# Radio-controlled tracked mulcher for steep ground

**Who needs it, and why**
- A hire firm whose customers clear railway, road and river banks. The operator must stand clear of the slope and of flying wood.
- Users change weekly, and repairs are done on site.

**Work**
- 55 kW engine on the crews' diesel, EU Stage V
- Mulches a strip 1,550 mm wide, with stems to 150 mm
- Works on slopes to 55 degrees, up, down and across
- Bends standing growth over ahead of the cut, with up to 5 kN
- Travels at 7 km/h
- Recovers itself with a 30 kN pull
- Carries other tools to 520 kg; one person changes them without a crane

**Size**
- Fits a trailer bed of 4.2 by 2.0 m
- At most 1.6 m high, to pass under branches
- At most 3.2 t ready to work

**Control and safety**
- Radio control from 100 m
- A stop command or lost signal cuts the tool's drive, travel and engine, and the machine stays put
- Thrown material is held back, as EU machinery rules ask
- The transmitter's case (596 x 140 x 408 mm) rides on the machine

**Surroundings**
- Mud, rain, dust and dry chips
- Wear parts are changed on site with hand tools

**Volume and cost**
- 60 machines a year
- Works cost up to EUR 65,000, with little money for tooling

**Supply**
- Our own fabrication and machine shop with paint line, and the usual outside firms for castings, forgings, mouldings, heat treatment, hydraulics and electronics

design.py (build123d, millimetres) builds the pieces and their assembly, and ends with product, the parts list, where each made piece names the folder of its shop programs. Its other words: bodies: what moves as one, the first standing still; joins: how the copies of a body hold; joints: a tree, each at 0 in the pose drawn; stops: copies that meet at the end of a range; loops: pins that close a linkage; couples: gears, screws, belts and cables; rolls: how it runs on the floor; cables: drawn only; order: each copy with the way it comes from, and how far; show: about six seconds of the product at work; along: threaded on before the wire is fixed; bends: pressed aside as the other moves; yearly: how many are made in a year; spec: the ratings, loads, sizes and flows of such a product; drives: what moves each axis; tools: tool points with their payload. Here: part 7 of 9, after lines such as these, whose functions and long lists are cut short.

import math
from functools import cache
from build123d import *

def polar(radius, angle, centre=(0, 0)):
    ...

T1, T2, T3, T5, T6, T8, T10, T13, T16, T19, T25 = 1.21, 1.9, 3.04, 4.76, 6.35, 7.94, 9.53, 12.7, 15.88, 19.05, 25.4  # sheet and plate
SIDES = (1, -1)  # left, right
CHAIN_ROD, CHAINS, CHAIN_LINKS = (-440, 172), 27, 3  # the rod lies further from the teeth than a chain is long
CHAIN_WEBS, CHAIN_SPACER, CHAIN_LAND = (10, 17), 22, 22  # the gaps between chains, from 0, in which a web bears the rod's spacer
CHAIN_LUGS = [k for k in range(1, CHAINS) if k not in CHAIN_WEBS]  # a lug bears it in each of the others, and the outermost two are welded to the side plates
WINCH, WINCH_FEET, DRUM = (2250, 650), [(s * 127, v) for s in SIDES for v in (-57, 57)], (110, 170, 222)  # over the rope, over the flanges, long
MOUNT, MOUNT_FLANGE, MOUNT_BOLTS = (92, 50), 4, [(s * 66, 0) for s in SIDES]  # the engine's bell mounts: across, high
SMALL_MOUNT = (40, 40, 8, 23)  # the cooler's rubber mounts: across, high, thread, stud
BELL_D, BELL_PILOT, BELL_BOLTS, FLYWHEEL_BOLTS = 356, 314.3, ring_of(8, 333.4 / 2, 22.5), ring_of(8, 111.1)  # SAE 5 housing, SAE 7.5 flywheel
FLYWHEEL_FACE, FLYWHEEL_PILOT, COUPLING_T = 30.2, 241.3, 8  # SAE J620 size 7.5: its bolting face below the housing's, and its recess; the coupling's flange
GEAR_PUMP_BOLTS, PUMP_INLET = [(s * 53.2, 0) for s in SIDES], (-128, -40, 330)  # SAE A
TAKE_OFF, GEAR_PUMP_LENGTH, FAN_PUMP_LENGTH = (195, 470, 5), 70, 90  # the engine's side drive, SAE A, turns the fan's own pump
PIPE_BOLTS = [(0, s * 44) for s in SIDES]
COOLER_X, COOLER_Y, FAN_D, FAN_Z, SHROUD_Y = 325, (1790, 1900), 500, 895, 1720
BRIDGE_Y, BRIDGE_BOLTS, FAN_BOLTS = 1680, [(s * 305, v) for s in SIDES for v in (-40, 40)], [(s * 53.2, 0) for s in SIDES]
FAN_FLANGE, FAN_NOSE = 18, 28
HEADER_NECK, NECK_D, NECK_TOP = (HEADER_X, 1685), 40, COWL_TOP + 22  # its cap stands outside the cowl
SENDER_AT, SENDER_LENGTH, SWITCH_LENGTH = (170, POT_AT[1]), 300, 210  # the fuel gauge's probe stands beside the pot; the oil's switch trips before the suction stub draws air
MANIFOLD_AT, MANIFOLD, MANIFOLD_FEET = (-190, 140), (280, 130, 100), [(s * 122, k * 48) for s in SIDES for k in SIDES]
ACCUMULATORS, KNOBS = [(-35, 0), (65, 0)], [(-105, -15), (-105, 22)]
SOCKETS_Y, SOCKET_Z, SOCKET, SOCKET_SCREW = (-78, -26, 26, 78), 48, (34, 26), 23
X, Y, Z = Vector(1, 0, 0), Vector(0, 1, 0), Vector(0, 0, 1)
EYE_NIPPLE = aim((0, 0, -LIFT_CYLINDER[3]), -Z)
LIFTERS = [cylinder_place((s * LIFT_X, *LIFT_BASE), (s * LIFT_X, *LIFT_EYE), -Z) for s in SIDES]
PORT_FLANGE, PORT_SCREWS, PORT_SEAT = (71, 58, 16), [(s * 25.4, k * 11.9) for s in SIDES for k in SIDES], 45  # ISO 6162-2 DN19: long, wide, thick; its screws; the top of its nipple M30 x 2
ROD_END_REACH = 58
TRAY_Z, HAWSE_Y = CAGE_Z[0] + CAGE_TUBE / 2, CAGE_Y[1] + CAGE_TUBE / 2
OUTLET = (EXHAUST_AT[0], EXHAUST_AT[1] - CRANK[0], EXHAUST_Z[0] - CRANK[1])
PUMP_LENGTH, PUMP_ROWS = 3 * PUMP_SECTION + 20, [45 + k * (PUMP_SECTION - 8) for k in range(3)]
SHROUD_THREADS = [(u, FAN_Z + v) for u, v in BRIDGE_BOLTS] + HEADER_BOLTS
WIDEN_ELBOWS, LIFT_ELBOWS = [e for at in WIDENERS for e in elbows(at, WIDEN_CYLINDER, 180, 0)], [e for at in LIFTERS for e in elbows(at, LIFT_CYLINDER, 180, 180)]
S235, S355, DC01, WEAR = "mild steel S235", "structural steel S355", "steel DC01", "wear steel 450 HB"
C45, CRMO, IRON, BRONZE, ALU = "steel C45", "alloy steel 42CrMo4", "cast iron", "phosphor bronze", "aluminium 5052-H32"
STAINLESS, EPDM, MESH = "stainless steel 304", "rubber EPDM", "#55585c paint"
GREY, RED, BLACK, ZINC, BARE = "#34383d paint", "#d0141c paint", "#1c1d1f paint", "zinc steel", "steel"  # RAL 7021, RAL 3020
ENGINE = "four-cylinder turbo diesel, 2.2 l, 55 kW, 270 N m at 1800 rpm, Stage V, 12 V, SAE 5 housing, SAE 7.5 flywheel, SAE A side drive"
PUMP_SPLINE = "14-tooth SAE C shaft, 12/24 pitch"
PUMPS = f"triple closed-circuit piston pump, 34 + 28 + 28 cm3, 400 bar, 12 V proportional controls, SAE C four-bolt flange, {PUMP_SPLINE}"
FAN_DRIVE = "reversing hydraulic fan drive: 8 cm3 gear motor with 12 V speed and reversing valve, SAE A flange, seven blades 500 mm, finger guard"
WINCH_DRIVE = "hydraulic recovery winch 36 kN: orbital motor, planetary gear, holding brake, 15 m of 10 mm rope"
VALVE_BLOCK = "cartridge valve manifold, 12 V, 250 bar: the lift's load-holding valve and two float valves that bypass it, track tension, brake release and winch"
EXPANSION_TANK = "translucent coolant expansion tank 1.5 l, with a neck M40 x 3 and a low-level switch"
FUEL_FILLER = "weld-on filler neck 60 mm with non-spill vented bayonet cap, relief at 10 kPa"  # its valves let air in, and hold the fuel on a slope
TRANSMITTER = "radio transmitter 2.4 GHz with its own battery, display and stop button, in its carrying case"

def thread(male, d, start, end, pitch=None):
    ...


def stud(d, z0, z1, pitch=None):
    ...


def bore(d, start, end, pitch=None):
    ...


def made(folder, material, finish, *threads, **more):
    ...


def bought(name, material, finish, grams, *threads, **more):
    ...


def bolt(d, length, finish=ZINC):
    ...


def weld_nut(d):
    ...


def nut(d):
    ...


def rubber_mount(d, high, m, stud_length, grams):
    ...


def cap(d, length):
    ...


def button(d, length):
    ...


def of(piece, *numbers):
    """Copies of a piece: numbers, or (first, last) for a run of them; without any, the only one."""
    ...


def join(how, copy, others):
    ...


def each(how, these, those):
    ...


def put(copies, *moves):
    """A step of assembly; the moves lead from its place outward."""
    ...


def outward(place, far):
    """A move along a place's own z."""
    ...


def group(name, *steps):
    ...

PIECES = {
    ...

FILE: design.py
    "Rod eye": bought("ball-jointed eye, 16 mm bore, M16 shank", "steel", ZINC, 160, stud(16, 24, ROD_END_REACH + 20)),
    "Rod ball": bought("ball-jointed eye, 16 mm bore, M16 shank", "bearing steel", "chrome", 45),
    "Jam nut": nut(16),
    "Ring pin": bought("ring-lock pin 6 x 36, zinc plated", "steel", ZINC, 20),
    "Cage post": made("cage_post", S355, GREY),
    "Cage bar": made("cage_bar", S355, GREY),
    "Cage sill": made("cage_sill", S355, GREY),
    "Cage stub": made("cage_stub", S355, GREY),
    "Cage brace": made("cage_brace", S355, GREY),
    "Cage cap": made("cage_cap", S355, GREY),
    "Winch tray": made("winch_tray", S355, GREY),
    "Hawse plate": made("hawse_plate", S355, GREY),
    "Fairlead": bought("four-roller fairlead for 10 mm rope, 40 kN, bolts 254 apart", "steel", ZINC, 7500),
    "Tow plate": made("tow_plate", S355, GREY),
    "Winch": bought(WINCH_DRIVE, "cast iron", BLACK, 28000, *[bore(12, (x, v, TRAY_Z + T13 - WINCH[1]), (x, v, TRAY_Z + T13 - WINCH[1] + 22)) for x, v in WINCH_FEET]),
    "Winch drum": bought(WINCH_DRIVE, "steel", "steel", 12000),
    "Hook": bought("eye hook, grade 100, 4 t", "steel", "#f0562a paint", 750),
    "Stop button": bought("latching mushroom button, red, two NC contacts, 12 V 5 A, IP67", "PA6", "#d0141c plastic", 60, stud(22, 0, -16, 1.5)),
    "Stop button nut": bought("bush nut M22 x 1.5", "brass", "chrome", 12, bore(22, (0, 0, 0), (0, 0, 6), 1.5)),
    "Rubber mount": bought("fail-safe bell mount 92 x 50 M12, two-bolt flange, 200 kg, 700 N/mm, travel stopped at 4 mm", "steel and rubber CR", ZINC, 750, bore(12, (0, 0, MOUNT[1]), (0, 0, MOUNT[1] - 16))),
    "Small rubber mount": rubber_mount(*SMALL_MOUNT, 100),
    "Small mount nut": nut(8),
    "Engine": bought(ENGINE, "cast iron", "#3d4146 paint", 255000, *[bore(10, (u, 0, v), (u, 20, v)) for u, v in BELL_BOLTS], *[bore(10, Vector(TAKE_OFF) + X * u, Vector(TAKE_OFF) + X * u + Y * 20) for u, _ in GEAR_PUMP_BOLTS],
        *[bore(8, Vector(OUTLET) + Vector(at), Vector(OUTLET) + Vector(*at, -16)) for at in PIPE_BOLTS]),
    "Flywheel": bought(ENGINE, "cast iron", "steel", 19000, *[bore(8, (u, v, -FLYWHEEL_FACE), (u, v, -FLYWHEEL_FACE - 16)) for u, v in FLYWHEEL_BOLTS]),
    "Mount bolt": bolt(12, 25),
    "Coupling": bought(f"torsional flange coupling SAE 7.5, clamping hub for a {PUMP_SPLINE}, 450 N m", "steel", "blackened steel", 1900),
    "Coupling screw": cap(8, 20),
    "Centring disc": made("centring_disc", S355, "blackened steel"),
    "Pump flange": made("pump_flange", S355, GREY),
    "Pump flange bolt": bolt(10, 30),
    "Triple pump": bought(PUMPS, "cast iron", BLACK, 74500, *[bore(10, (u, v, PUMP_LENGTH), (u, v, PUMP_LENGTH - 20)) for u, v in GEAR_PUMP_BOLTS]),
    "Pump shaft": bought(PUMPS, "steel", "steel", 450),
    "Gear pump": bought("gear pump 5.5 cm3, 200 bar, SAE A flange", "aluminium", "aluminium", 2600),
    "Fan pump": bought("gear pump 11 cm3, 200 bar, SAE A flange", "aluminium", "aluminium", 3100),
    "Pipe flange": made("pipe_flange", STAINLESS, "stainless"),
    "Tail pipe": made("tail_pipe", STAINLESS, "stainless"),
    "Bolt M8": bolt(8, 20),
    "Rain cap": bought("exhaust rain cap with clamp band, 54 mm", "steel", ZINC, 190),
    "Cooler": bought("combination cooler for water, charge air and oil, with shroud", "aluminium", BLACK, 46000, *[bore(8, (x, SHROUD_Y, z), (x, SHROUD_Y + 16, z)) for x, z in SHROUD_THREADS]),
    "Cooler top bolt": bolt(8, 10),
    "Expansion tank": bought(EXPANSION_TANK, "PP", "#e8e6dc plastic", 330, thread(True, NECK_D, (*HEADER_NECK, NECK_TOP), (*HEADER_NECK, NECK_TOP - 14), 3)),
    "Pressure cap": bought("coolant pressure cap 1.1 bar with vacuum valve, M40 x 3", "PA6", "black plastic", 40, bore(NECK_D, (0, 0, 0), (0, 0, -14), 3)),
    "Fan bridge": made("fan_bridge", S235, BLACK),
    "Fan motor": bought(FAN_DRIVE, "aluminium", "aluminium", 3400, *[bore(10, (u, v, 0), (u, v, FAN_FLANGE)) for u, v in FAN_BOLTS]),
    "Fan grille": bought(FAN_DRIVE, "steel", ZINC, 1500),
    "Fan": bought(FAN_DRIVE, "PA6-GF30", "black plastic", 2100),
    "Fan motor screw": cap(10, 20),
    "Fuel tank shell": made("fuel_tank_shell", DC01, BLACK),
    "Fuel tank end": made("fuel_tank_end", DC01, BLACK),
    "Fuel tank top": made("fuel_tank_top", DC01, BLACK),
    "Fuel tank foot": made("fuel_tank_foot", S235, BLACK),
    "Swirl pot": made("swirl_pot", S235, BARE),
    "Fuel pickup": made("fuel_pickup", S235, BLACK),
    "Filler neck": bought(FUEL_FILLER, "mild steel", BLACK, 1100),
    "Filler cap": bought(FUEL_FILLER, "mild steel", BLACK, 150),
    "Fuel sender": bought(f"capacitive fuel level sender 12 V, 0.5 to 4.5 V, M20 x 1.5 with seal, {SENDER_LENGTH} mm probe", "aluminium", "aluminium", 190, stud(20, 0, -12, 1.5)),
    "Pad bolt": bolt(10, 16),
    "Battery tray": made("battery_tray", S235, BLACK),
    "Battery frame": made("battery_frame", S235, BLACK),
    "Battery": bought("starter battery 12 V 70 Ah 760 A, AGM", "PP", "black plastic", 20500),
    "Battery clamp": made("battery_clamp", S235, ZINC),
    "Battery bolt": cap(8, 200),
    "Return filter": bought("tank-top return filter, 10 micron, 150 l/min", "aluminium", "aluminium", 2600),
    "Filter cap": bought("tank-top return filter, 10 micron, 150 l/min", "PA6", "#e0402c plastic", 200),
    "Breather": bought("pressurising tank breather with riser, 0.35 bar out and 0.03 bar in, 10 micron, M20 x 1.5", "PA6", "black plastic", 220, stud(20, 0, -12, 1.5)),
    "Dipstick": bought("screw-in oil dipstick M20 x 1.5 with seal, 200 mm", "steel and PA6", "#e8c21a plastic", 80, stud(20, 0, -12, 1.5)),
    "Oil level switch": bought(f"low-level float switch for oil, 12 V 0.5 A, in a damping tube, M20 x 1.5 with seal, {SWITCH_LENGTH} mm", "brass", "brass", 210, stud(20, 0, -12, 1.5)),
    "Valve deck": made("valve_deck", S235, GREY),
    "Box leg": made("box_leg", S235, GREY),
    "Box seat": made("box_seat", S235, GREY),
    "Deck weld nut": weld_nut(8),
    "Deck bolt": bolt(10, 20),
    "Valve bank": bought("four-section solenoid valve bank, 12 V, 30 l/min, 250 bar, with relief valve", "cast iron", BLACK, 16000),
    "Manifold": bought(VALVE_BLOCK, "aluminium", BLACK, 9500, *[bore(16, (u, v, MANIFOLD[2]), (u, v, MANIFOLD[2] - 14)) for u, v in ACCUMULATORS + KNOBS]),
    "Accumulator": bought("diaphragm accumulator 0.35 l, 210 bar", "steel", BLACK, 1700, stud(16, 0, -12)),
    "Needle valve": bought("cartridge pressure regulator with hand knob, M16", "steel", "#d0141c plastic", 140, stud(16, 0, -12)),
    "Air cleaner": bought("two-stage air cleaner, 4 m3/min", "PP", "black plastic", 1900),
    "Fuel filter": bought("diesel pre-filter with water trap and 12 V lift pump", "aluminium", "aluminium", 900),
    "Unit bolt": bolt(8, 25),
    "Isolator": bought("battery isolator switch 12 V 250 A", "PA6", "#d0141c plastic", 220, stud(22, 0, -16, 1.5)),
    "Isolator nut": bought("bush nut M22 x 1.5", "brass", "chrome", 12, bore(22, (0, 0, 0), (0, 0, 6), 1.5)),
    "Main fuse": bought("covered holder with a bolt-down fuse, 40 A 32 V", "PA6", "black plastic", 60),
    "Coupler plate": made("coupler_plate", S355, GREY),
    "Coupler": bought("flat-face quick coupling ISO 16028 size 19, 350 bar, bulkhead end M27 x 2", "steel", ZINC, 1500, stud(27, 0, -18, 2)),
    "Small coupler": bought("flat-face quick coupling ISO 16028 size 10, bulkhead end M16 x 1.5", "steel", ZINC, 380, stud(16, 0, -18, 1.5)),
    "Coupler nut": bought("bulkhead locknut M27 x 2", "steel", ZINC, 26, bore(27, (0, 0, 0), (0, 0, 6), 2)),
    "Small coupler nut": bought("bulkhead locknut M16 x 1.5", "steel", ZINC, 10, bore(16, (0, 0, 0), (0, 0, 6), 1.5)),
    "Box shell": made("box_shell", ALU, "aluminium"),
    "Box end": made("box_end", ALU, "aluminium"),
    "Box foot": made("box_foot", ALU, "aluminium"),
    "Box tray": made("box_tray", ALU, "aluminium"),
    "Box frame": made("box_frame", ALU, "aluminium"),
    "Box gasket": made("box_gasket", EPDM, "black rubber"),
    "Box lid": made("box_lid", ALU, "aluminium"),
    "Box lid screw": bought("sealing button screw M5 x 12, O-ring under the head", "stainless steel A2", "stainless", 3, stud(5, 0, -12)),
    "Socket": bought("sealed 24-way panel connector, keyed, 13 A a pin, IP67", "PA6-GF30", "black plastic", 45, *[bore(4, (0, s * SOCKET_SCREW, 0), (0, s * SOCKET_SCREW, 6)) for s in SIDES]),
    "Plug": bought("sealed 24-way panel connector, keyed, 13 A a pin, IP67", "PA6-GF30", "#8a3f8f plastic", 40),
    "Small screw": button(4, 8),
    "Controller screw": button(4, 10),
    "Board post": bought("threaded pillar M4 x 10, male and female", "brass", "chrome", 3, stud(4, 0, -5.5), bore(4, (0, 0, 10), (0, 0, 3))),
    "Relay board": made("relay_board", "FR4", "green"),
    "Controller": bought("mobile machine controller 12 V, 28 valve outputs of 2 A, two CAN ports, tilt sensor", "aluminium", "black plastic", 700),
    "Receiver": bought("radio receiver 2.4 GHz, 12 V 4 W, CAN, two stop contacts, aerial socket, 160 m", "PA6", "#e8c21a plastic", 650),
    "Port flange": bought("flange adapter ISO 6162-2 DN19 to a 24 degree cone M30 x 2, with O-ring, 420 bar", "steel", ZINC, 480, stud(30, PORT_SEAT, PORT_SEAT - 15, 2)),
    "Hose end": bought("45 degree swivel hose end DN19, 24 degree cone M30 x 2, 420 bar", "steel", ZINC, 520, bore(30, (0, 0, 0), (0, 0, -14), 2)),
    "Drain hose end": bought("straight hose end DN12, M22 x 1.5", "steel", ZINC, 90, stud(22, 0, -12, 1.5)),
    "Hose elbow": bought("swivel hose elbow DN6, M12 x 1.5, 250 bar", "steel", ZINC, 70, stud(12, 0, -9, 1.5)),
    "Flap hose end": bought("adjustable elbow M12 x 1.5 with a swivel hose end DN6, 250 bar", "steel", ZINC, 110, stud(12, 0, -9, 1.5)),
    "Port breather": bought("sintered breather plug M12 x 1.5", "brass", "brass", 15, stud(12, 0, -8, 1.5)),
    "Hose guard": bought("spiral hose guard 80 mm, 1.5 m", "HDPE", "#34363a plastic", 500, flexible=True),
    "Small hose guard": bought("spiral hose guard 36 mm, 0.25 m", "HDPE", "#34363a plastic", 35, flexible=True),
    "Transmitter case": bought(TRANSMITTER, "PP", "#c4c9d0 plastic", 5200),
    "Case handle": bought(TRANSMITTER, "PP", "#77797e plastic", 70),
    "Case catch": bought(TRANSMITTER, "PP", "#77797e plastic", 60),
}

BODIES = {
    "hull": of("Hull floor"),  # and all that no other body takes
    "left track": of("Rubber track", 1) + of("Outer frame plate", 1) + of("Inner frame plate", 1) + of("Frame roof", 1) + of("Tension wall", 1) + of("Tension lug", 1, 2)
        + of("Yoke rail", (1, 4)) + of("Carrier bracket", 1, 2) + of("Slide beam", 1, 2) + of("Widening lug", 1, 2) + of("Oval cover", 1) + of("Oval cover screw", 1, 2) + of("Lashing swivel", 1, 2)
        + of("Lashing ring", 1, 2) + of("Nut M16", 1, 2) + of("Roller axle", (1, 6)) + of("Wheel bearing inner", (1, 12)) + of("Roller sleeve", (1, 12)) + of("Short bolt M16", (1, 6))
        + of("Inner roller bolt", (1, 6)) + of("Tension pin", 1) + of("Tension pin washer", 1) + of("Nut M16", 5) + of("Travel motor", 1)
        + of("Travel motor bolt", (1, 8)) + of("Widening rod", 1) + of("Fork pin", 3) + of("Fork pin washer", 3) + of("Nut M12", 3)
        + of("Idler axle", 3) + of("Idler sleeve", 5, 6) + of("Wheel bearing inner", 29, 30) + of("Axle shim", (1, 12), 29, 30) + of("Inner roller bolt", 13, 14)
        + of("Pad shim", (1, 8)) + of("Slide pad", (1, 8)),
    "right track": of("Rubber track", 2) + of("Outer frame plate", 2) + of("Inner frame plate", 2) + of("Frame roof", 2) + of("Tension wall", 2) + of("Tension lug", 3, 4)
        + of("Yoke rail", (5, 8)) + of("Carrier bracket", 3, 4) + of("Slide beam", 3, 4) + of("Widening lug", 3, 4) + of("Oval cover", 2) + of("Oval cover screw", 3, 4) + of("Lashing swivel", 3, 4)
        + of("Lashing ring", 3, 4) + of("Nut M16", 3, 4) + of("Roller axle", (7, 12)) + of("Wheel bearing inner", (13, 24)) + of("Roller sleeve", (13, 24)) + of("Short bolt M16", (7, 12))
        + of("Inner roller bolt", (7, 12)) + of("Tension pin", 2) + of("Tension pin washer", 2) + of("Nut M16", 6) + of("Travel motor", 2)
        + of("Travel motor bolt", (9, 16)) + of("Widening rod", 2) + of("Fork pin", 4) + of("Fork pin washer", 4) + of("Nut M12", 4)
        + of("Idler axle", 4) + of("Idler sleeve", 7, 8) + of("Wheel bearing inner", 31, 32) + of("Axle shim", (13, 24), 31, 32) + of("Inner roller bolt", 15, 16)
        + of("Pad shim", (9, 16)) + of("Slide pad", (9, 16)),
    "left roller 1": of("Track roller", 1) + of("Wheel bearing outer", 1, 2) + of("Wheel seal", 1, 2),
    "left roller 2": of("Track roller", 2) + of("Wheel bearing outer", 3, 4) + of("Wheel seal", 3, 4),
    "left roller 3": of("Track roller", 3) + of("Wheel bearing outer", 5, 6) + of("Wheel seal", 5, 6),
    "left roller 4": of("Track roller", 4) + of("Wheel bearing outer", 7, 8) + of("Wheel seal", 7, 8),
    "left roller 5": of("Track roller", 5) + of("Wheel bearing outer", 9, 10) + of("Wheel seal", 9, 10),
    "left roller 6": of("Track roller", 6) + of("Wheel bearing outer", 11, 12) + of("Wheel seal", 11, 12),
    "right roller 1": of("Track roller", 7) + of("Wheel bearing outer", 13, 14) + of("Wheel seal", 13, 14),
    "right roller 2": of("Track roller", 8) + of("Wheel bearing outer", 15, 16) + of("Wheel seal", 15, 16),
    "right roller 3": of("Track roller", 9) + of("Wheel bearing outer", 17, 18) + of("Wheel seal", 17, 18),
    "right roller 4": of("Track roller", 10) + of("Wheel bearing outer", 19, 20) + of("Wheel seal", 19, 20),
    "right roller 5": of("Track roller", 11) + of("Wheel bearing outer", 21, 22) + of("Wheel seal", 21, 22),
    "right roller 6": of("Track roller", 12) + of("Wheel bearing outer", 23, 24) + of("Wheel seal", 23, 24),
    "left carrier roller": of("Track roller", 13) + of("Wheel bearing outer", 29, 30) + of("Wheel seal", 29, 30),
    "right carrier roller": of("Track roller", 14) + of("Wheel bearing outer", 31, 32) + of("Wheel seal", 31, 32),
    "left tension barrel": of("Tension barrel", 1) + of("Hose elbow", 5) + of("Port breather", 1),
    "right tension barrel": of("Tension barrel", 2) + of("Hose elbow", 6) + of("Port breather", 2),
    "left tension rod": of("Tension rod", 1),
    "right tension rod": of("Tension rod", 2),
    "left yoke": of("Wheel bearing inner", 25, 26) + of("Idler sleeve", 1, 2) + of("Idler axle", 1) + of("Yoke arm", 1, 2) + of("Yoke bridge", 1) + of("Yoke lug", 1, 2)
        + of("Idler screw", 1, 2) + of("Axle shim", 25, 26) + of("Tension pin", 3) + of("Tension pin washer", 3) + of("Nut M16", 7),
    "right yoke": of("Wheel bearing inner", 27, 28) + of("Idler sleeve", 3, 4) + of("Idler axle", 2) + of("Yoke arm", 3, 4) + of("Yoke bridge", 2) + of("Yoke lug", 3, 4)
        + of("Idler screw", 3, 4) + of("Axle shim", 27, 28) + of("Tension pin", 4) + of("Tension pin washer", 4) + of("Nut M16", 8),
    "left idler": of("Wheel bearing outer", 25, 26) + of("Wheel seal", 25, 26) + of("Idler hub", 1) + of("Idler disc", 1),
    "right idler": of("Wheel bearing outer", 27, 28) + of("Wheel seal", 27, 28) + of("Idler hub", 2) + of("Idler disc", 2),
    "left sprocket": of("Travel hub", 1) + of("Sprocket", 1) + of("Sprocket bolt", (1, 10)),
    "right sprocket": of("Travel hub", 2) + of("Sprocket", 2) + of("Sprocket bolt", (11, 20)),
    "lift": of("Tool plate") + of("Lift beam") + of("Lift tube") + of("Lift arm", (1, 4)) + of("Pivot tube", 1, 2) + of("Pivot bush", (1, 4)) + of("Lift eye pin", 1, 2)
        + of("Lift pin washer", 3, 4) + of("Lift pin nut", 3, 4) + of("Head housing") + of("Housing knuckle", (1, 5)) + of("Short knuckle") + of("Long knuckle") + of("Right head side")
        + of("Left head side") + of("Head web", 1, 2) + of("Head plate") + of("Belt case upper") + of("Belt case lower") + of("Lid frame") + of("Grease cup") + of("Deflector front")
        + of("Deflector top") + of("Bearing guard lower") + of("Bearing guard upper") + of("Tension stop") + of("Grease nipple", 1, 2) + of("Belt lid")
        + of("Lid screw", (1, 8)) + of("Counter cutter", (1, 6)) + of("Cutter bolt", (1, 12)) + of("Skid runner", 1, 2) + of("Skid plate", 1, 2) + of("Skid rib", (1, 10))
        + of("Skid bolt", (1, 8)) + of("Chain rod") + of("Chain spacer", (1, 28)) + of("Short bolt M8", 19, 20) + of("Bearing housing", 1, 2) + of("Bearing housing bolt", (1, 12))
        + of("Rotor seal", (1, 3)) + of("Rotor bearing outer", 1, 2) + of("Bearing shim") + of("Bearing cap") + of("Seal cover") + of("Bearing cap bolt", (1, 6)) + of("Seal cover bolt", (1, 6))
        + of("Line fitting", 1, 2) + of("Motor plate") + of("Mount bolt", (1, 4)) + of("Belt tension bolt") + of("Rotor motor") + of("Motor screw", (1, 4)) + of("V belt", (1, 3))
        + of("Flap rod") + of("Flap rod bolt", 1, 2) + of("Stand plate") + of("Stand lug") + of("Stand bolt", (1, 4)) + of("Nut M12", (8, 11))
        + of("Hitch hook", 1, 2) + of("Hitch tongue", 1, 2) + of("Hitch ear", 1, 2) + of("Hitch bar") + of("Hitch cap") + of("Pin guide", (1, 6)) + of("Lock pin", 1, 2)
        + of("Spring cotter", 1, 2) + of("Eye screw", (1, 4)) + of("Pin chain", 1, 2) + of("Port flange", 1, 2) + of("Motor screw", (9, 16))
        + of("Push bracket", 1, 2) + of("Leg rib", 1, 2) + of("Push strut", 1, 2) + of("Strut rib", 1, 2) + of("Strut spacer", 1, 2)
        + of("Push tube") + of("Push flange", 1, 2) + of("Push bar bolt", (1, 10)) + of("Leg screw", 1, 2) + of("Strut bolt", 1, 2) + of("Nut M12", (12, 25)) + of("Hose end", 1, 2)
        + of("Head tube") + of("Chain lug", (1, len(CHAIN_LUGS))) + of("Wrap ring", 1, 2) + of("Drain hose end") + of("Frame post", (1, 4)) + of("Frame screw", (1, 4)) + of("Hose guard") + of("Small hose guard"),
    "left lift barrel": of("Lift barrel", 1) + of("Hose elbow", 7, 8) + of("Grease nipple", 9),
    "right lift barrel": of("Lift barrel", 2) + of("Hose elbow", 9, 10) + of("Grease nipple", 10),
    "left lift rod": of("Lift rod", 1),
    "right lift rod": of("Lift rod", 2),
    **{f"chain {k}": of("Chain", k) for k in range(1, CHAINS + 1)},
    "rotor": of("Rotor drum") + of("Rotor disc", 1, 2) + of("Tool holder", (1, 33)) + of("Depth limiter", (1, 33)) + of("Tooth", (1, 33)) + of("Carbide tip", (1, 66))
        + of("Tooth bolt", (1, 33)) + of("Drive stub") + of("Idle stub") + of("Socket screw M12", (1, 12)) + of("Rotor bearing inner", 1, 2) + of("Pulley spacer") + of("Rotor key")
        + of("Rotor pulley") + of("Rotor bush") + of("Bush screw", (1, 3)) + of("Shaft washer") + of("Short bolt M16", 13),
    "rotor motor": of("Rotor motor shaft") + of("Motor key") + of("Motor pulley") + of("Motor bush") + of("Bush screw", (4, 6)) + of("Motor washer") + of("Motor end bolt"),
    "flap": of("Flap skin") + of("Flap cheek", 1, 2) + of("Flap knuckle", (1, 6)) + of("Grease nipple", (3, 8)) + of("Clevis plate") + of("Clevis lug", 1, 2) + of("Bolt M12", (9, 11))
        + of("Nut M12", (5, 7)) + of("Flap pin", 1) + of("Pin flag", 3) + of("Short bolt M8", 21),
    "flap barrel": of("Flap barrel") + of("Flap hose end", 1, 2) + of("Flap pin", 2) + of("Pin flag", 4) + of("Short bolt M8", 22),
    "flap rod": of("Flap piston rod") + of("Flap rod eye"),
    "hood": of("Hood skin") + of("Hood front") + of("Hood corner", 1, 2) + of("Left hood cheek") + of("Right hood cheek") + of("Hose scoop") + of("Scoop end") + of("Mesh stud", (1, 26))
        + of("Top mesh", 1, 2) + of("Front mesh") + of("Corner mesh", 1, 2) + of("Left mesh") + of("Right mesh") + of("Mesh nut", (1, 26)) + of("Hinge leaf") + of("Hinge arm", (1, 4))
        + of("Leaf washer", (1, 4)) + of("Lid screw", (9, 12)) + of("Handle", 1, 2) + of("Handle bolt", (1, 4)) + of("Latch keeper", 1, 2) + of("Hinge nut", 1, 2) + of("Lamp", 1, 2)
        + of("Lamp lens", 1, 2) + of("Small mount nut", 1, 2) + of("Hood rib") + of("Hood stay screw", 2) + of("Hinge nut", 15),
    "hood stay rod": of("Hood stay rod"),
    "hood stay tube": of("Hood stay tube"),
    "left door": of("Handle", 3) + of("Handle bolt", 5, 6) + of("Latch keeper", 3, 4) + of("Hinge nut", 3, 4) + of("Left door") + of("Mesh stud", (27, 34)) + of("Door rib", 1, 2)
        + of("Door mesh", 1, 2) + of("Mesh nut", (27, 34)) + of("Moving hinge leaf", 1, 2) + of("Button screw M6", (9, 12)) + of("Shoulder screw", 3) + of("Stay spacer", 3) + of("Stay nut", 1)
        + of("Hinge nut", (7, 10)),
    "right door": of("Handle", 4) + of("Handle bolt", 7, 8) + of("Latch keeper", 5, 6) + of("Hinge nut", 5, 6) + of("Right door") + of("Mesh stud", (35, 42)) + of("Door rib", 3, 4)
        + of("Door mesh", 3, 4) + of("Mesh nut", (35, 42)) + of("Moving hinge leaf", 3, 4) + of("Button screw M6", (13, 16)) + of("Shoulder screw", 4) + of("Stay spacer", 4) + of("Stay nut", 2)
        + of("Hinge nut", (11, 14)),
    "left latch 1": of("Latch handle", 1),
    "left latch 2": of("Latch handle", 2),
    "left latch 3": of("Latch handle", 3),
    "right latch 1": of("Latch handle", 4),
    "right latch 2": of("Latch handle", 5),
    "right latch 3": of("Latch handle", 6),
    "left stay tube": of("Stay tube", 1),
    "right stay tube": of("Stay tube", 2),
    "left stay rod": of("Stay rod", 1),
    "right stay rod": of("Stay rod", 2),
    "left rail": of("Side rail", 1) + of("Rail end", 1, 2) + of("Rod eye", 1, 2) + of("Rod ball", 1, 2) + of("Jam nut", 1, 2),
    "right rail": of("Side rail", 2) + of("Rail end", 3, 4) + of("Rod eye", 3, 4) + of("Rod ball", 3, 4) + of("Jam nut", 3, 4),
    "left front ring pin": of("Ring pin", 1),
    "left rear ring pin": of("Ring pin", 2),
    "right front ring pin": of("Ring pin", 3),
    "right rear ring pin": of("Ring pin", 4),
    "winch drum": of("Winch drum"),
    "hook": of("Hook"),
    "crank": of("Flywheel") + of("Coupling") + of("Coupling screw", (1, 8)) + of("Pump shaft"),
    "fan": of("Fan"),
    "case": of("Transmitter case") + of("Case handle") + of("Case catch", 1, 2),
}

# Welds are MAG fillets (TIG on the aluminium box and the tail pipe), and stud welds under the hood and doors; the lenses come bonded in.
# The carbide tips are brazed in the furnace before the teeth are hardened. Socket screws that turn or shake are set with threadlocker.
JOINS = [
    *each("press", of("Track roller", (1, 12)), of("Wheel bearing outer", *range(1, 24, 2))),
    *each("press", of("Track roller", (1, 12)), of("Wheel bearing outer", *range(2, 25, 2))),
    *each("press", of("Track roller", (1, 12)), of("Wheel seal", *range(1, 24, 2))),
    *each("press", of("Track roller", (1, 12)), of("Wheel seal", *range(2, 25, 2))),
    *each("glue", of("Roller axle", (1, 12)), of("Roller sleeve", *range(1, 24, 2))),
    *each("glue", of("Roller axle", (1, 12)), of("Roller sleeve", *range(2, 25, 2))),
    *each("weld", of("Yoke arm", (1, 4)), of("Yoke bridge", 1, 1, 2, 2)),
    *each("weld", of("Engine bearer", (1, 4)), of("Bearer gusset", (1, 4))),
    *each("weld", of("Hinge lug", (1, 4)), of("Apron", 1, 1, 1, 1)),
    *each("weld", of("Lift arm", (1, 4)), of("Pivot tube", 1, 2, 1, 2)),
    *each("braze", of("Tooth", (1, 33)), of("Carbide tip", *range(1, 66, 2))),
    *each("braze", of("Tooth", (1, 33)), of("Carbide tip", *range(2, 67, 2))),
    *join("weld", "Outer frame plate-1", of("Frame roof", 1) + of("Tension wall", 1) + of("Yoke rail", 1, 2)),
    *join("weld", "Outer frame plate-2", of("Frame roof", 2) + of("Tension wall", 2) + of("Yoke rail", 7, 8)),
    *join("weld", "Inner frame plate-1", of("Frame roof", 1) + of("Tension wall", 1) + of("Yoke rail", 3, 4) + of("Slide beam", 1, 2) + of("Widening lug", 1, 2)),
    *join("weld", "Inner frame plate-2", of("Frame roof", 2) + of("Tension wall", 2) + of("Yoke rail", 5, 6) + of("Slide beam", 3, 4) + of("Widening lug", 3, 4)),
    *join("weld", "Frame roof-1", of("Carrier bracket", 1, 2)),
    *join("weld", "Frame roof-2", of("Carrier bracket", 3, 4)),
    *each("weld", of("Carrier bracket", 1, 4), of("Outer frame plate", 1, 2)),
    *each("weld", of("Carrier bracket", 2, 3), of("Inner frame plate", 1, 2)),
    *join("weld", "Tension wall-1", of("Tension lug", 1, 2)),
    *join("weld", "Tension wall-2", of("Tension lug", 3, 4)),
    *join("press", "Idler hub-1", of("Wheel bearing outer", 25, 26) + of("Wheel seal", 25, 26)),
    *join("press", "Idler hub-2", of("Wheel bearing outer", 27, 28) + of("Wheel seal", 27, 28)),
    *join("press", "Track roller-13", of("Wheel bearing outer", 29, 30) + of("Wheel seal", 29, 30)),
    *join("press", "Track roller-14", of("Wheel bearing outer", 31, 32) + of("Wheel seal", 31, 32)),
    *join("glue", "Idler axle-1", of("Idler sleeve", 1, 2)),
    *join("glue", "Idler axle-2", of("Idler sleeve", 3, 4)),
    *join("glue", "Idler axle-3", of("Idler sleeve", 5, 6)),
    *join("glue", "Idler axle-4", of("Idler sleeve", 7, 8)),
    *join("weld", "Idler hub-1", of("Idler disc", 1)),
    *join("weld", "Idler hub-2", of("Idler disc", 2)),
    *join("weld", "Yoke bridge-1", of("Yoke lug", 1, 2)),
    *join("weld", "Yoke bridge-2", of("Yoke lug", 3, 4)),
    *join("weld", "Hull floor-1", of("Bulkhead") + of("Left hull side") + of("Right hull side") + of("Widening pad", 1, 2) + of("Floor weld nut", (1, 8)) + of("Drain well")),
    *join("weld", "Drain well-1", of("Tank boss", 3)),
    *join("weld", "Bulkhead-1", of("Left hull side") + of("Right hull side") + of("Suction stub") + of("Tank bottom") + of("Tank side", 1, 2) + of("Tank top") + of("Cylinder pad", 1, 2)),
    *join("weld", "Left hull side-1", of("Sleeve", (1, 4)) + of("Tail deck") + of("Widening pad", 2) + of("Engine bearer", 1, 2) + of("Bearer gusset", 1, 2, 5) + of("Pivot boss", 1)
        + of("Cylinder spacer", 1) + of("Left shelf") + of("Hoop seat", 1) + of("Cheek weld nut", 1, 2)),
    *join("weld", "Right hull side-1", of("Sleeve", (1, 4)) + of("Tail deck") + of("Widening pad", 1) + of("Engine bearer", 3, 4) + of("Bearer gusset", 3, 4, 6) + of("Pivot boss", 2)
        + of("Cylinder spacer", 2) + of("Right shelf") + of("Hoop seat", 2) + of("Cheek weld nut", 3, 4)),
    *join("weld", "Sleeve-1", of("Sleeve pad", 1)),
    *join("weld", "Sleeve-3", of("Sleeve pad", 2)),
    *join("weld", "Tail deck-1", of("Hull weld nut", (5, 10))),
    *join("weld", "Widening pad-1", of("Widening lug", 5, 6)),
    *join("weld", "Widening pad-2", of("Widening lug", 7, 8)),
    *join("weld", "Tank bottom-1", of("Tank side", 1, 2) + of("Case tray") + of("Tank boss", 2)),
    *join("weld", "Tank side-1", of("Tank top") + of("Pivot boss", 3) + of("Cylinder pad", 1)),
    *join("weld", "Tank side-2", of("Tank top") + of("Pivot boss", 4) + of("Cylinder pad", 2)),
    *join("weld", "Tank top-1", of("Tank bottom")),
    *each("weld", of("Lift base pin", 1, 2), of("Pin flag", 1, 2)),
    *join("weld", "Tank top-1", of("Tank boss", 1, 4, 5) + of("Hood stay lug") + of("Filter boss") + of("Hinge lug", (1, 4)) + of("Apron")),
    *join("weld", "Left shelf-1", of("Hoop seat", 1) + of("Hull weld nut", 1, 2) + of("Door sill", 1)),
    *join("weld", "Right shelf-1", of("Hoop seat", 2) + of("Hull weld nut", 3, 4) + of("Door sill", 2) + of("Coupler plate")),
    *join("weld", "Hoop seat-1", of("Bearer gusset", 5)),
    *join("weld", "Hoop seat-2", of("Bearer gusset", 6)),
    *join("weld", "Tool plate-1", of("Lift beam") + of("Lift arm", (1, 4)) + of("Hitch hook", 1, 2) + of("Hitch tongue", 1, 2)),
    *join("weld", "Lift beam-1", of("Lift arm", 1, 2) + of("Hitch hook", 1, 2)),
    *join("weld", "Lift tube-1", of("Lift arm", 1, 2)),
    *join("press", "Pivot tube-1", of("Pivot bush", 1, 3)),
    *join("press", "Pivot tube-2", of("Pivot bush", 2, 4)),
    *join("weld", "Head housing-1", of("Housing knuckle", (1, 5)) + of("Short knuckle") + of("Long knuckle") + of("Right head side") + of("Left head side") + of("Head web", 1, 2) + of("Hitch ear", 1, 2)),
    *join("weld", "Short knuckle-1", of("Right head side")),
    *join("weld", "Long knuckle-1", of("Left head side")),
    *join("weld", "Right head side-1", of("Bearing guard lower") + of("Bearing guard upper")),
    *join("weld", "Left head side-1", of("Belt case upper") + of("Belt case lower") + of("Deflector front") + of("Deflector top") + of("Tension stop")),
    *join("weld", "Head plate-1", of("Head web", 1, 2) + of("Hitch ear", 1, 2) + of("Pin guide", (1, 6))),
    *join("weld", "Hitch bar-1", of("Head web", 1, 2) + of("Hitch ear", 1, 2)),
    *each("weld", of("Chain spacer", *[k + 1 for k in CHAIN_LUGS]), of("Chain lug", (1, len(CHAIN_LUGS)))),
    *each("weld", of("Chain spacer", *[k + 1 for k in (0, *CHAIN_WEBS, CHAINS)]), of("Right head side") + of("Head web", 2, 1) + of("Left head side")),
    *join("weld", "Hitch cap-1", of("Head web", 1, 2)),
    *each("clamp", of("Spring cotter", 1, 2), of("Lock pin", 1, 2)),
    *each("linked", of("Pin chain", 1, 2, 1, 2), of("Eye screw", (1, 4))),
    *join("weld", "Head tube-1", of("Head housing") + of("Head web", 1, 2) + of("Hitch ear", 1, 2) + of("Chain lug", (1, len(CHAIN_LUGS))) + of("Left head side") + of("Right head side")),
    *join("weld", "Left head side-1", of("Frame post", (1, 4))),
    *join("weld", "Belt case upper-1", of("Belt case lower") + of("Grease cup") + of("Deflector top")),
    *join("weld", "Belt case lower-1", of("Deflector front")),
    *join("weld", "Deflector front-1", of("Deflector top")),
    *join("weld", "Bearing guard lower-1", of("Bearing guard upper")),
    *join("weld", "Skid runner-1", of("Skid plate", 1) + of("Skid rib", (1, 5))),

    *join("weld", "Skid runner-2", of("Skid plate", 2) + of("Skid rib", (6, 10))),
    *join("weld", "Skid plate-1", of("Skid rib", (1, 5))),
    *join("weld", "Skid plate-2", of("Skid rib", (6, 10))),
    *join("weld", "Rotor drum-1", of("Rotor disc", 1, 2) + of("Tool holder", (1, 33)) + of("Depth limiter", (1, 33))),
    *join("press", "Bearing housing-1", of("Rotor seal", 1)),
    *join("press", "Bearing housing-2", of("Rotor seal", 2)),
    *join("press", "Seal cover-1", of("Rotor seal", 3)),
    *join("press", "Drive stub-1", of("Rotor bearing inner", 1)),
    *join("press", "Idle stub-1", of("Rotor bearing inner", 2)),
    *join("weld", "Flap skin-1", of("Flap cheek", 1, 2) + of("Flap knuckle", (1, 6))),
    *join("weld", "Clevis plate-1", of("Clevis lug", 1, 2)),
    *each("weld", of("Flap pin", 1, 2), of("Pin flag", 3, 4)),
    *join("weld", "Stand plate-1", of("Stand lug")),
    *join("weld", "Push bracket-1", of("Leg rib", 1)),
    *join("weld", "Push bracket-2", of("Leg rib", 2)),
    *join("weld", "Push strut-1", of("Strut rib", 1) + of("Strut spacer", 1)),
    *join("weld", "Push strut-2", of("Strut rib", 2) + of("Strut spacer", 2)),
    *join("weld", "Push tube-1", of("Push flange", 1, 2)),
    *join("weld", "Hood skin-1", of("Hood front") + of("Hood corner", 1, 2) + of("Left hood cheek") + of("Right hood cheek") + of("Hose scoop") + of("Scoop end")
        + of("Hood rib") + of("Mesh stud", (1, 8), (19, 26))),
    *join("weld", "Hood front-1", of("Hood corner", 1, 2) + of("Left hood cheek") + of("Right hood cheek") + of("Mesh stud", (9, 12))),
    *join("weld", "Hood corner-1", of("Left hood cheek") + of("Mesh stud", 13, 15, 17)),
    *join("weld", "Hood corner-2", of("Right hood cheek") + of("Mesh stud", 14, 16, 18)),
    *join("weld", "Hose scoop-1", of("Scoop end")),
    *join("weld", "Hinge leaf-1", of("Hinge arm", (1, 4))),
    *join("glue", "Lamp-1", of("Lamp lens", 1)),
    *join("glue", "Lamp-2", of("Lamp lens", 2)),
    *join("weld", "Left door-1", of("Mesh stud", (27, 34)) + of("Door rib", 1, 2)),
    *join("weld", "Right door-1", of("Mesh stud", (35, 42)) + of("Door rib", 3, 4)),
    *join("weld", "Hoop foot-1", of("Hoop gusset", 1, 3) + of("Hoop shoe", 1)),
    *join("weld", "Hoop foot-2", of("Hoop gusset", 2, 4) + of("Hoop shoe", 2)),
    *join("weld", "Front hoop-1", of("Hoop shoe", 1, 2)),
    *join("weld", "Hoop cross tube-1", of("Tail cheek", 1, 2)),
    *join("weld", "Rear grille-1", of("Grille nut", (1, 6)) + of("Cooler baffle")),
    *join("weld", "Front hoop-1", of("Hoop gusset", (1, 4)) + of("Front rail stud", 1, 2) + of("Spine beam", 1, 2)),
    *join("weld", "Spine beam-1", of("Stay hanger", 1)),
    *join("weld", "Spine beam-2", of("Stay hanger", 2)),
    *join("weld", "Cowl-1", of("Fan guard")),
    *join("weld", "Fan guard-1", of("Spine pad", 1, 2)),
    *join("glue", "Beacon base-1", of("Beacon lens")),
    *join("weld", "Rear hoop-1", of("Hoop cross tube") + of("Rear rail stud", 1, 2) + of("Cage lug", (1, 4))),
    *join("weld", "Side rail-1", of("Rail end", 1, 2)),
    *join("weld", "Side rail-2", of("Rail end", 3, 4)),
    *join("weld", "Cage post-1", of("Cage bar", 1, 2) + of("Cage sill", 1) + of("Cage brace", 1) + of("Cage cap") + of("Cage lug", 5, 6)),
    *join("weld", "Cage post-2", of("Cage bar", 1, 2) + of("Cage sill", 2) + of("Cage brace", 2) + of("Cage cap") + of("Cage lug", 7, 8)),
    *join("weld", "Cage bar-1", of("Cage sill", 1, 2) + of("Winch tray")),
    *join("weld", "Cage bar-2", of("Cage cap")),
    *join("weld", "Cage bar-3", of("Cage sill", 1, 2) + of("Cage stub", 1, 2) + of("Winch tray") + of("Hawse plate")),
    *join("weld", "Cage bar-4", of("Cage stub", 1, 2) + of("Cage brace", 1, 2) + of("Hawse plate")),
    *join("weld", "Cage sill-1", of("Cage stub", 1) + of("Tow plate", 1)),
    *join("weld", "Cage sill-2", of("Cage stub", 2) + of("Tow plate", 2)),
    *join("weld", "Cage stub-1", of("Cage brace", 1) + of("Tow plate", 1)),
    *join("weld", "Cage stub-2", of("Cage brace", 2) + of("Tow plate", 2)),
    *join("weld", "Pipe flange-1", of("Tail pipe")),
    *join("clamp", "Tail pipe-1", of("Rain cap")),
    *join("weld", "Fuel tank shell-1", of("Fuel tank end", 1, 2) + of("Fuel tank top") + of("Fuel tank foot", 1, 2) + of("Swirl pot")),
    *join("weld", "Fuel tank end-1", of("Fuel tank top")),
    *join("weld", "Fuel tank end-2", of("Fuel tank top")),
    *join("weld", "Fuel tank top-1", of("Fuel pickup", 1, 2) + of("Filler neck") + of("Tank boss", 6)),
    *join("weld", "Battery tray-1", of("Battery frame")),
    *join("weld", "Valve deck-1", of("Box leg", 1, 2) + of("Deck weld nut", (1, 14))),
    *join("weld", "Box leg-1", of("Box seat")),
    *join("weld", "Box leg-2", of("Box seat")),
    *join("weld", "Box shell-1", of("Box end", 1, 2) + of("Box foot", 1, 2) + of("Box tray") + of("Box frame")),
    *join("weld", "Box end-1", of("Box frame")),
    *join("weld", "Box end-2", of("Box frame")),
]

LINER_WAYS = [(1, (1, 3, 4, 5, 7, 8), []), (1, (2, 6), [(0, 100, 0)]), (-1, (9, 10, 11, 13, 14, 15), []), (-1, (12, 16), [(0, 100, 0)])]  # side, copies; the top ones go round the beam
ORDER = [
    put(of("Hull floor")),
    put(of("Bulkhead"), (0, -20, 0)),
    put(of("Left hull side"), (20, 0, 0)),
    put(of("Right hull side"), (-20, 0, 0)),
    put(of("Sleeve", (1, 4)), (810, 0, 0)),
    put(of("Sleeve pad", 1, 2), (0, 0, 460)),
    put(of("Tail deck"), (0, 0, 340)),
    put(of("Widening pad", 1, 2), (0, 0, 600)),
    put(of("Widening lug", (5, 8)), (0, 0, 540)),
    put(of("Engine bearer", (1, 4)), (0, 0, 360)),
    put(of("Bearer gusset", 1, 2), (-337, 0, 0), (0, 0, 450)),
    put(of("Bearer gusset", 3), (0, 167, 0), (0, 0, 450)),
    put(of("Bearer gusset", 4), (282, 0, 0), (0, 0, 450)),
    put(of("Suction stub"), (0, -380, 0)),
    put(of("Tank bottom"), (0, -330, 0)),
    put(of("Tank side", 1, 2), (0, 0, 540)),
    put(of("Tank top"), (0, 0, 130)),
    put(of("Case tray"), (690, 0, 0)),
    put(of("Tank boss", 1, 4, 5), (0, 0, 20)),
    put(of("Hood stay lug"), (0, 0, 50)),
    put(of("Tank boss", 2), (0, 0, -180)),
    put(of("Drain well"), (0, -11, 17), (0, 0, 600)),
    put(of("Tank boss", 3), (0, -16.1, 25.3), (0, 0, 600)),
    put(of("Filter boss"), (0, 0, 30)),
    put(of("Hinge lug", (1, 4)), (0, 0, 60)),
    put(of("Pivot boss", 1), (20, 0, 0)),
    put(of("Pivot boss", 2), (-20, 0, 0)),
    put(of("Pivot boss", 3, 4), (0, -350, 0)),
    put(of("Cylinder pad", 1, 2), (0, 0, 290)),
    put(of("Cylinder spacer", 1, 2), (0, 0, 290)),
    put(of("Left shelf"), (80, 0, 0)),
    put(of("Right shelf"), (-80, 0, 0)),
    put(of("Hoop seat", 1, 2), (0, 0, -540)),
    put(of("Bearer gusset", 5, 6), (0, 1140, 0)),
    put(of("Apron"), (0, 0, 120)),
    put(of("Floor weld nut", 1, 2), (0, 0, 610)),
    put(of("Floor weld nut", 3, 4), (-166, 0, 0), (0, 0, 610)),
    put(of("Floor weld nut", 5, 6), (0, 0, 610)),
    put(of("Floor weld nut", 7, 8), (137, 0, 0), (0, 0, 610)),
    put(of("Hull weld nut", (1, 4)), (0, 1620, 0)),
    put(of("Hull weld nut", 5, 6), (0, -404, 0), (0, 0, 300)),
    put(of("Hull weld nut", 7), (0, 0, -42), (0, -2220, 0)),
    put(of("Hull weld nut", 8, 9), (0, -404, 0), (0, 0, 300)),
    put(of("Hull weld nut", 10), (0, 0, -42), (0, -2220, 0)),
    put(of("Door sill", 1), (60, 0, 0)),
    put(of("Door sill", 2), (-60, 0, 0)),
    put(of("Coupler plate"), (0, -643.5, -91.7)),
    put(of("Drain ring"), (0, 0, -170)),
    put(of("Drain plug"), (0, 0, -180)),
    put(of("Oil drain"), (0, 80.3, -126.7)),
    put(of("Cowl bolt", 5), (150, 0, 0)),
    put(of("Cheek weld nut", 1, 2), (-220, 0, 0), (0, -260, 0), (0, 0, 400)),
    put(of("Cheek weld nut", 3, 4), (220, 0, 0), (0, -260, 0), (0, 0, 400)),
    put(of("Large grommet", 1), (150, 0, 0)),
    put(of("Large grommet", 2), (-150, 0, 0)),
    put(of("Grommet", 1), (150, 0, 0)),
    put(of("Grommet", 2), (-150, 0, 0)),
    put(of("Grommet", 3, 4), (0, -590, 0)),
    put(of("Widening barrel", 1) + of("Widening rod", 1), (890, 0, 0)),
    put(of("Widening barrel", 2) + of("Widening rod", 2), (-890, 0, 0)),
    put(of("Hose elbow", 1), (0, 30, 0), (0, 0, 580)),
    put(of("Hose elbow", 2), (0, 28, 0), (0, 0, 580)),
    put(of("Hose elbow", 3), (0, -30, 0), (0, 0, 580)),
    put(of("Hose elbow", 4), (0, -21, 0), (0, 0, 580)),
    put(of("Fork pin", 1), (0, 0, 620)),
    put(of("Fork pin", 2), (0, 0, 72), (0, 60, 0), (-40, 0, 0), (0, 0, 550)),
    put(of("Fork pin washer", 1), (0, 0, -25), (176, 0, 0), (0, 0, -50)),
    put(of("Fork pin washer", 2), (0, 0, -25), (-176, 0, 0), (0, 0, -50)),
    put(of("Nut M12", 1), (0, 0, -19), (177, 0, 0), (0, 0, -50)),
    put(of("Nut M12", 2), (0, 0, -19), (-177, 0, 0), (0, 0, -50)),
    group(
        "lift frame",
        put(of("Tool plate")),
        put(of("Lift beam"), (720, 0, 0)),
        put(of("Hitch hook", 1, 2), (0, 0, 120)),
        put(of("Lift tube"), (720, 0, 0)),
        put(of("Lift arm", 1), (90, 0, 0)),
        put(of("Lift arm", 2), (-90, 0, 0)),
        put(of("Lift arm", 3), (30, 0, 0)),
        put(of("Lift arm", 4), (-30, 0, 0)),
        put(of("Hitch tongue", 1, 2), (0, 100, 0), (0, 0, 300)),
        put(of("Pivot tube", 1), (100, 0, 0)),
        put(of("Pivot tube", 2), (-100, 0, 0)),
        put(of("Pivot bush", 1), (-158, 0, 0), (0, 0, 260)),
        put(of("Pivot bush", 2), (151, 0, 0), (0, 0, 260)),
        put(of("Pivot bush", 3), (40, 0, 0)),
        put(of("Pivot bush", 4), (-40, 0, 0)),
    ),
    put(["@lift frame"], (0, 0, -55), (0, -500, 0)),
    put(of("Pivot pin", 1), (290, 0, 0)),
    put(of("Pivot pin", 2), (-290, 0, 0)),
    put(of("Lift pin washer", 1), (-138, 0, 0), (0, 0, -150)),
    put(of("Lift pin washer", 2), (136, 0, 0), (0, 0, -150)),
    put(of("Lift pin nut", 1), (-131, 0, 0), (0, 0, -150)),
    put(of("Lift pin nut", 2), (126, 0, 0), (0, 0, -150)),
    group("left lift cylinder", put(of("Lift barrel", 1) + of("Lift rod", 1)), put(of("Hose elbow", 7, 8), outward(LIFT_ELBOWS[0], 70))),
    put(["@left lift cylinder"], (0, -15, 0), (0, 0, 400)),
    group("right lift cylinder", put(of("Lift barrel", 2) + of("Lift rod", 2)), put(of("Hose elbow", 9, 10), outward(LIFT_ELBOWS[2], 70))),
    put(["@right lift cylinder"], (0, -15, 0), (0, 0, 400)),
    put(of("Grease nipple", 9, 10), outward(LIFTERS[0] * EYE_NIPPLE, 300)),
    group("left base pin", put(of("Lift base pin", 1)), put(of("Pin flag", 1), (20, 0, 0))),
    put(["@left base pin"], (240, 0, 0)),
    put(of("Short bolt M8", 17), (160, 0, 0)),
    group("right base pin", put(of("Lift base pin", 2)), put(of("Pin flag", 2), (-20, 0, 0))),
    put(["@right base pin"], (-240, 0, 0)),
    put(of("Short bolt M8", 18), (-160, 0, 0)),
    put(of("Lift eye pin", 1), (-155, 0, 0), (0, 0, 390)),
    put(of("Lift eye pin", 2), (152, 0, 0), (0, 0, 390)),
    put(of("Lift pin washer", 3), (160, 0, 0)),
    put(of("Lift pin washer", 4), (-160, 0, 0)),
    put(of("Lift pin nut", 3), (150, 0, 0)),
    put(of("Lift pin nut", 4), (-150, 0, 0)),
    group(
        "left track unit",
        put(of("Inner frame plate", 1)),
        put(of("Frame roof", 1), (20, 0, 0)),
        put(of("Tension wall", 1), (210, 0, 0)),
        put(of("Tension lug", 1), (100, 0, 0)),
        put(of("Tension lug", 2), (0, -1000, 0)),
        put(of("Yoke rail", 3), (0, 1800, 0)),
        put(of("Yoke rail", 4), (0, -470, 0)),
        put(of("Outer frame plate", 1), (20, 0, 0)),
        put(of("Yoke rail", 1), (0, 1800, 0)),
        put(of("Yoke rail", 2), (0, -470, 0)),
        put(of("Carrier bracket", 1, 2), (0, 0, 140)),
        put(of("Slide beam", 1, 2), (-900, 0, 0)),
        *[put(of(piece, k, k + 4), (0, *polar(30, -90 * (k - 1))), (-80, 0, 0)) for piece in ("Pad shim", "Slide pad") for k in range(1, 5)],
        put(of("Widening lug", 1, 2), (0, 0, 330)),
        put(of("Lashing swivel", 1) + of("Lashing ring", 1), (40, 0, 0)),
        put(of("Lashing swivel", 2) + of("Lashing ring", 2), (100, 0, 0)),
        put(of("Nut M16", 1, 2), (-44, 0, 0), (0, 0, -230)),
        group(
            "left tensioner",
            put(of("Yoke bridge", 1)),
            put(of("Yoke lug", 1), (80, 0, 0)),
            put(of("Yoke lug", 2), (-80, 0, 0)),
            put(of("Yoke arm", 1), (20, 0, 0)),
            put(of("Yoke arm", 2), (-20, 0, 0)),
            group(
                "left idler",
                put(of("Idler hub", 1)),
                put(of("Idler disc", 1), (110, 0, 0)),
                put(of("Idler axle", 1), (180, 0, 0)),
                put(of("Wheel bearing outer", 25) + of("Wheel bearing inner", 25), (40, 0, 0)),
                put(of("Wheel bearing outer", 26) + of("Wheel bearing inner", 26), (-40, 0, 0)),
                put(of("Wheel seal", 25), (20, 0, 0)),
                put(of("Wheel seal", 26), (-20, 0, 0)),
                put(of("Idler sleeve", 1), (20, 0, 0)),
                put(of("Idler sleeve", 2), (-20, 0, 0)),
            ),
            put(["@left idler"], (0, 0, 260)),
            put(of("Axle shim", 25, 26), (0, -260, 0)),
            put(of("Idler screw", 1), (50, 0, 0)),
            put(of("Idler screw", 2), (-50, 0, 0)),
            put(of("Tension barrel", 1) + of("Tension rod", 1), (0, 0, 160)),
            put(of("Hose elbow", 5), (0, 0, 100)),
            put(of("Port breather", 1), (0, 0, 100)),
            put(of("Tension pin", 3), (160, 0, 0)),
            put(of("Tension pin washer", 3), (-80, 0, 0)),
            put(of("Nut M16", 7), (-80, 0, 0)),
        ),
        put(["@left tensioner"], (0, -980, 0)),
        put(of("Tension pin", 1), (230, 0, 0)),
        put(of("Tension pin washer", 1), (-990, 0, 0)),
        put(of("Nut M16", 5), (-990, 0, 0)),
        put(of("Oval cover", 1), (70, 0, 0)),
        put(of("Oval cover screw", 1, 2), (80, 0, 0)),
        group(
            "left roller 1",
            put(of("Track roller", 1)),
            put(of("Roller axle", 1), (190, 0, 0)),
            put(of("Wheel bearing outer", 1) + of("Wheel bearing inner", 1), (60, 0, 0)),
            put(of("Wheel bearing outer", 2) + of("Wheel bearing inner", 2), (-60, 0, 0)),
            put(of("Wheel seal", 1), (40, 0, 0)),
            put(of("Wheel seal", 2), (-40, 0, 0)),
            put(of("Roller sleeve", 1), (40, 0, 0)),
            put(of("Roller sleeve", 2), (-40, 0, 0)),
        ),
        put(["@left roller 1"], (0, 1540, 0)),
        group(
            "left roller 2",
            put(of("Track roller", 2)),
            put(of("Roller axle", 2), (190, 0, 0)),
            put(of("Wheel bearing outer", 3) + of("Wheel bearing inner", 3), (60, 0, 0)),
            put(of("Wheel bearing outer", 4) + of("Wheel bearing inner", 4), (-60, 0, 0)),
            put(of("Wheel seal", 3), (40, 0, 0)),
            put(of("Wheel seal", 4), (-40, 0, 0)),
            put(of("Roller sleeve", 3), (40, 0, 0)),
            put(of("Roller sleeve", 4), (-40, 0, 0)),
        ),
        put(["@left roller 2"], (0, 1300, 0)),
        group(
            "left roller 3",
            put(of("Track roller", 3)),
            put(of("Roller axle", 3), (190, 0, 0)),
            put(of("Wheel bearing outer", 5) + of("Wheel bearing inner", 5), (60, 0, 0)),
            put(of("Wheel bearing outer", 6) + of("Wheel bearing inner", 6), (-60, 0, 0)),
            put(of("Wheel seal", 5), (40, 0, 0)),
            put(of("Wheel seal", 6), (-40, 0, 0)),
            put(of("Roller sleeve", 5), (40, 0, 0)),
            put(of("Roller sleeve", 6), (-40, 0, 0)),
        ),
        put(["@left roller 3"], (0, 1070, 0)),
        group(
            "left roller 4",
            put(of("Track roller", 4)),
            put(of("Roller axle", 4), (190, 0, 0)),
            put(of("Wheel bearing outer", 7) + of("Wheel bearing inner", 7), (60, 0, 0)),
            put(of("Wheel bearing outer", 8) + of("Wheel bearing inner", 8), (-60, 0, 0)),
            put(of("Wheel seal", 7), (40, 0, 0)),
            put(of("Wheel seal", 8), (-40, 0, 0)),
            put(of("Roller sleeve", 7), (40, 0, 0)),
            put(of("Roller sleeve", 8), (-40, 0, 0)),
        ),
        put(["@left roller 4"], (0, 830, 0)),
        group(
            "left roller 5",
            put(of("Track roller", 5)),
            put(of("Roller axle", 5), (190, 0, 0)),
            put(of("Wheel bearing outer", 9) + of("Wheel bearing inner", 9), (60, 0, 0)),
            put(of("Wheel bearing outer", 10) + of("Wheel bearing inner", 10), (-60, 0, 0)),
            put(of("Wheel seal", 9), (40, 0, 0)),
            put(of("Wheel seal", 10), (-40, 0, 0)),
            put(of("Roller sleeve", 9), (40, 0, 0)),
            put(of("Roller sleeve", 10), (-40, 0, 0)),
        ),
        put(["@left roller 5"], (0, 590, 0)),
        group(
            "left roller 6",
            put(of("Track roller", 6)),
            put(of("Roller axle", 6), (190, 0, 0)),
            put(of("Wheel bearing outer", 11) + of("Wheel bearing inner", 11), (60, 0, 0)),
            put(of("Wheel bearing outer", 12) + of("Wheel bearing inner", 12), (-60, 0, 0)),
            put(of("Wheel seal", 11), (40, 0, 0)),
            put(of("Wheel seal", 12), (-40, 0, 0)),
            put(of("Roller sleeve", 11), (40, 0, 0)),
            put(of("Roller sleeve", 12), (-40, 0, 0)),
        ),
        put(["@left roller 6"], (0, 0, 500)),
        put(of("Axle shim", (1, 12)), (0, 0, -120)),
        group(
            "left carrier roller",
            put(of("Track roller", 13)),
            put(of("Idler axle", 3), (190, 0, 0)),
            put(of("Wheel bearing outer", 29) + of("Wheel bearing inner", 29), (60, 0, 0)),
            put(of("Wheel bearing outer", 30) + of("Wheel bearing inner", 30), (-60, 0, 0)),
            put(of("Wheel seal", 29), (40, 0, 0)),
            put(of("Wheel seal", 30), (-40, 0, 0)),
            put(of("Idler sleeve", 5), (40, 0, 0)),
            put(of("Idler sleeve", 6), (-40, 0, 0)),
        ),
        put(["@left carrier roller"], (0, 0, 200)),
        put(of("Axle shim", 29, 30), (0, 0, 140)),
        put(of("Inner roller bolt", 13), (160, 0, 0)),
        put(of("Inner roller bolt", 14), (-160, 0, 0)),
        put(of("Short bolt M16", (1, 6)), (100, 0, 0)),
        put(of("Inner roller bolt", (1, 6)), (-940, 0, 0)),
        put(of("Travel motor", 1) + of("Travel hub", 1), (380, 0, 0)),
        put(of("Travel motor bolt", (1, 8)), (-940, 0, 0)),
        put(of("Sprocket", 1), (180, 0, 0)),
        put(of("Sprocket bolt", (1, 10)), (200, 0, 0)),
    ),
    put(["@left track unit"], (920, 0, 0)),
    group(
        "right track unit",
        put(of("Inner frame plate", 2)),
        put(of("Frame roof", 2), (-20, 0, 0)),
        put(of("Tension wall", 2), (-210, 0, 0)),
        put(of("Tension lug", 3, 4), (-140, 0, 0)),
        put(of("Yoke rail", 5), (0, 1800, 0)),
        put(of("Yoke rail", 6), (0, -470, 0)),
        put(of("Outer frame plate", 2), (-20, 0, 0)),
        put(of("Yoke rail", 7), (0, 1800, 0)),
        put(of("Yoke rail", 8), (0, -470, 0)),
        put(of("Carrier bracket", 3, 4), (0, 0, 140)),
        put(of("Slide beam", 3, 4), (900, 0, 0)),
        *[put(of(piece, k, k + 4), (0, *polar(30, 90 * (k - 9))), (80, 0, 0)) for piece in ("Pad shim", "Slide pad") for k in range(9, 13)],
        put(of("Widening lug", 3, 4), (0, 0, 330)),
        put(of("Lashing swivel", 3) + of("Lashing ring", 3), (-40, 0, 0)),
        put(of("Lashing swivel", 4) + of("Lashing ring", 4), (-100, 0, 0)),
        put(of("Nut M16", 3, 4), (44, 0, 0), (0, 0, -230)),
        group(
            "right tensioner",
            put(of("Yoke bridge", 2)),
            put(of("Yoke lug", 3), (80, 0, 0)),
            put(of("Yoke lug", 4), (-80, 0, 0)),
            put(of("Yoke arm", 3), (20, 0, 0)),
            put(of("Yoke arm", 4), (-20, 0, 0)),
            group(
                "right idler",
                put(of("Idler hub", 2)),
                put(of("Idler disc", 2), (110, 0, 0)),
                put(of("Idler axle", 2), (180, 0, 0)),
                put(of("Wheel bearing outer", 27) + of("Wheel bearing inner", 27), (40, 0, 0)),
                put(of("Wheel bearing outer", 28) + of("Wheel bearing inner", 28), (-40, 0, 0)),
                put(of("Wheel seal", 27), (20, 0, 0)),
                put(of("Wheel seal", 28), (-20, 0, 0)),
                put(of("Idler sleeve", 3), (20, 0, 0)),
                put(of("Idler sleeve", 4), (-20, 0, 0)),
            ),
            put(["@right idler"], (0, 0, 260)),
            put(of("Axle shim", 27, 28), (0, -260, 0)),
            put(of("Idler screw", 3), (50, 0, 0)),
            put(of("Idler screw", 4), (-50, 0, 0)),
            put(of("Tension barrel", 2) + of("Tension rod", 2), (0, 0, 160)),
            put(of("Hose elbow", 6), (0, 0, 100)),
            put(of("Port breather", 2), (0, 0, 100)),
            put(of("Tension pin", 4), (-160, 0, 0)),
            put(of("Tension pin washer", 4), (80, 0, 0)),
            put(of("Nut M16", 8), (80, 0, 0)),
        ),
        put(["@right tensioner"], (0, -980, 0)),
        put(of("Tension pin", 2), (-230, 0, 0)),
        put(of("Tension pin washer", 2), (990, 0, 0)),
        put(of("Nut M16", 6), (990, 0, 0)),
        put(of("Oval cover", 2), (-70, 0, 0)),
        put(of("Oval cover screw", 3, 4), (-80, 0, 0)),
        group(
            "right roller 1",
            put(of("Track roller", 7)),
            put(of("Roller axle", 7), (190, 0, 0)),
            put(of("Wheel bearing outer", 13) + of("Wheel bearing inner", 13), (60, 0, 0)),
            put(of("Wheel bearing outer", 14) + of("Wheel bearing inner", 14), (-60, 0, 0)),
            put(of("Wheel seal", 13), (40, 0, 0)),
            put(of("Wheel seal", 14), (-40, 0, 0)),
            put(of("Roller sleeve", 13), (40, 0, 0)),
            put(of("Roller sleeve", 14), (-40, 0, 0)),
        ),
        put(["@right roller 1"], (0, 1540, 0)),
        group(
            "right roller 2",
            put(of("Track roller", 8)),
            put(of("Roller axle", 8), (190, 0, 0)),
            put(of("Wheel bearing outer", 15) + of("Wheel bearing inner", 15), (60, 0, 0)),
            put(of("Wheel bearing outer", 16) + of("Wheel bearing inner", 16), (-60, 0, 0)),
            put(of("Wheel seal", 15), (40, 0, 0)),
            put(of("Wheel seal", 16), (-40, 0, 0)),
            put(of("Roller sleeve", 15), (40, 0, 0)),
            put(of("Roller sleeve", 16), (-40, 0, 0)),
        ),
        put(["@right roller 2"], (0, 1300, 0)),
        group(
            "right roller 3",
            put(of("Track roller", 9)),
            put(of("Roller axle", 9), (190, 0, 0)),
            put(of("Wheel bearing outer", 17) + of("Wheel bearing inner", 17), (60, 0, 0)),
            put(of("Wheel bearing outer", 18) + of("Wheel bearing inner", 18), (-60, 0, 0)),
            put(of("Wheel seal", 17), (40, 0, 0)),
            put(of("Wheel seal", 18), (-40, 0, 0)),
            put(of("Roller sleeve", 17), (40, 0, 0)),
            put(of("Roller sleeve", 18), (-40, 0, 0)),
        ),
        put(["@right roller 3"], (0, 1070, 0)),
        group(
            "right roller 4",
            put(of("Track roller", 10)),
            put(of("Roller axle", 10), (190, 0, 0)),
            put(of("Wheel bearing outer", 19) + of("Wheel bearing inner", 19), (60, 0, 0)),
            put(of("Wheel bearing outer", 20) + of("Wheel bearing inner", 20), (-60, 0, 0)),
            put(of("Wheel seal", 19), (40, 0, 0)),
            put(of("Wheel seal", 20), (-40, 0, 0)),
            put(of("Roller sleeve", 19), (40, 0, 0)),
            put(of("Roller sleeve", 20), (-40, 0, 0)),
        ),
        put(["@right roller 4"], (0, 830, 0)),
        group(
            "right roller 5",
            put(of("Track roller", 11)),
            put(of("Roller axle", 11), (190, 0, 0)),
            put(of("Wheel bearing outer", 21) + of("Wheel bearing inner", 21), (60, 0, 0)),
            put(of("Wheel bearing outer", 22) + of("Wheel bearing inner", 22), (-60, 0, 0)),
            put(of("Wheel seal", 21), (40, 0, 0)),
            put(of("Wheel seal", 22), (-40, 0, 0)),
            put(of("Roller sleeve", 21), (40, 0, 0)),
            put(of("Roller sleeve", 22), (-40, 0, 0)),
        ),
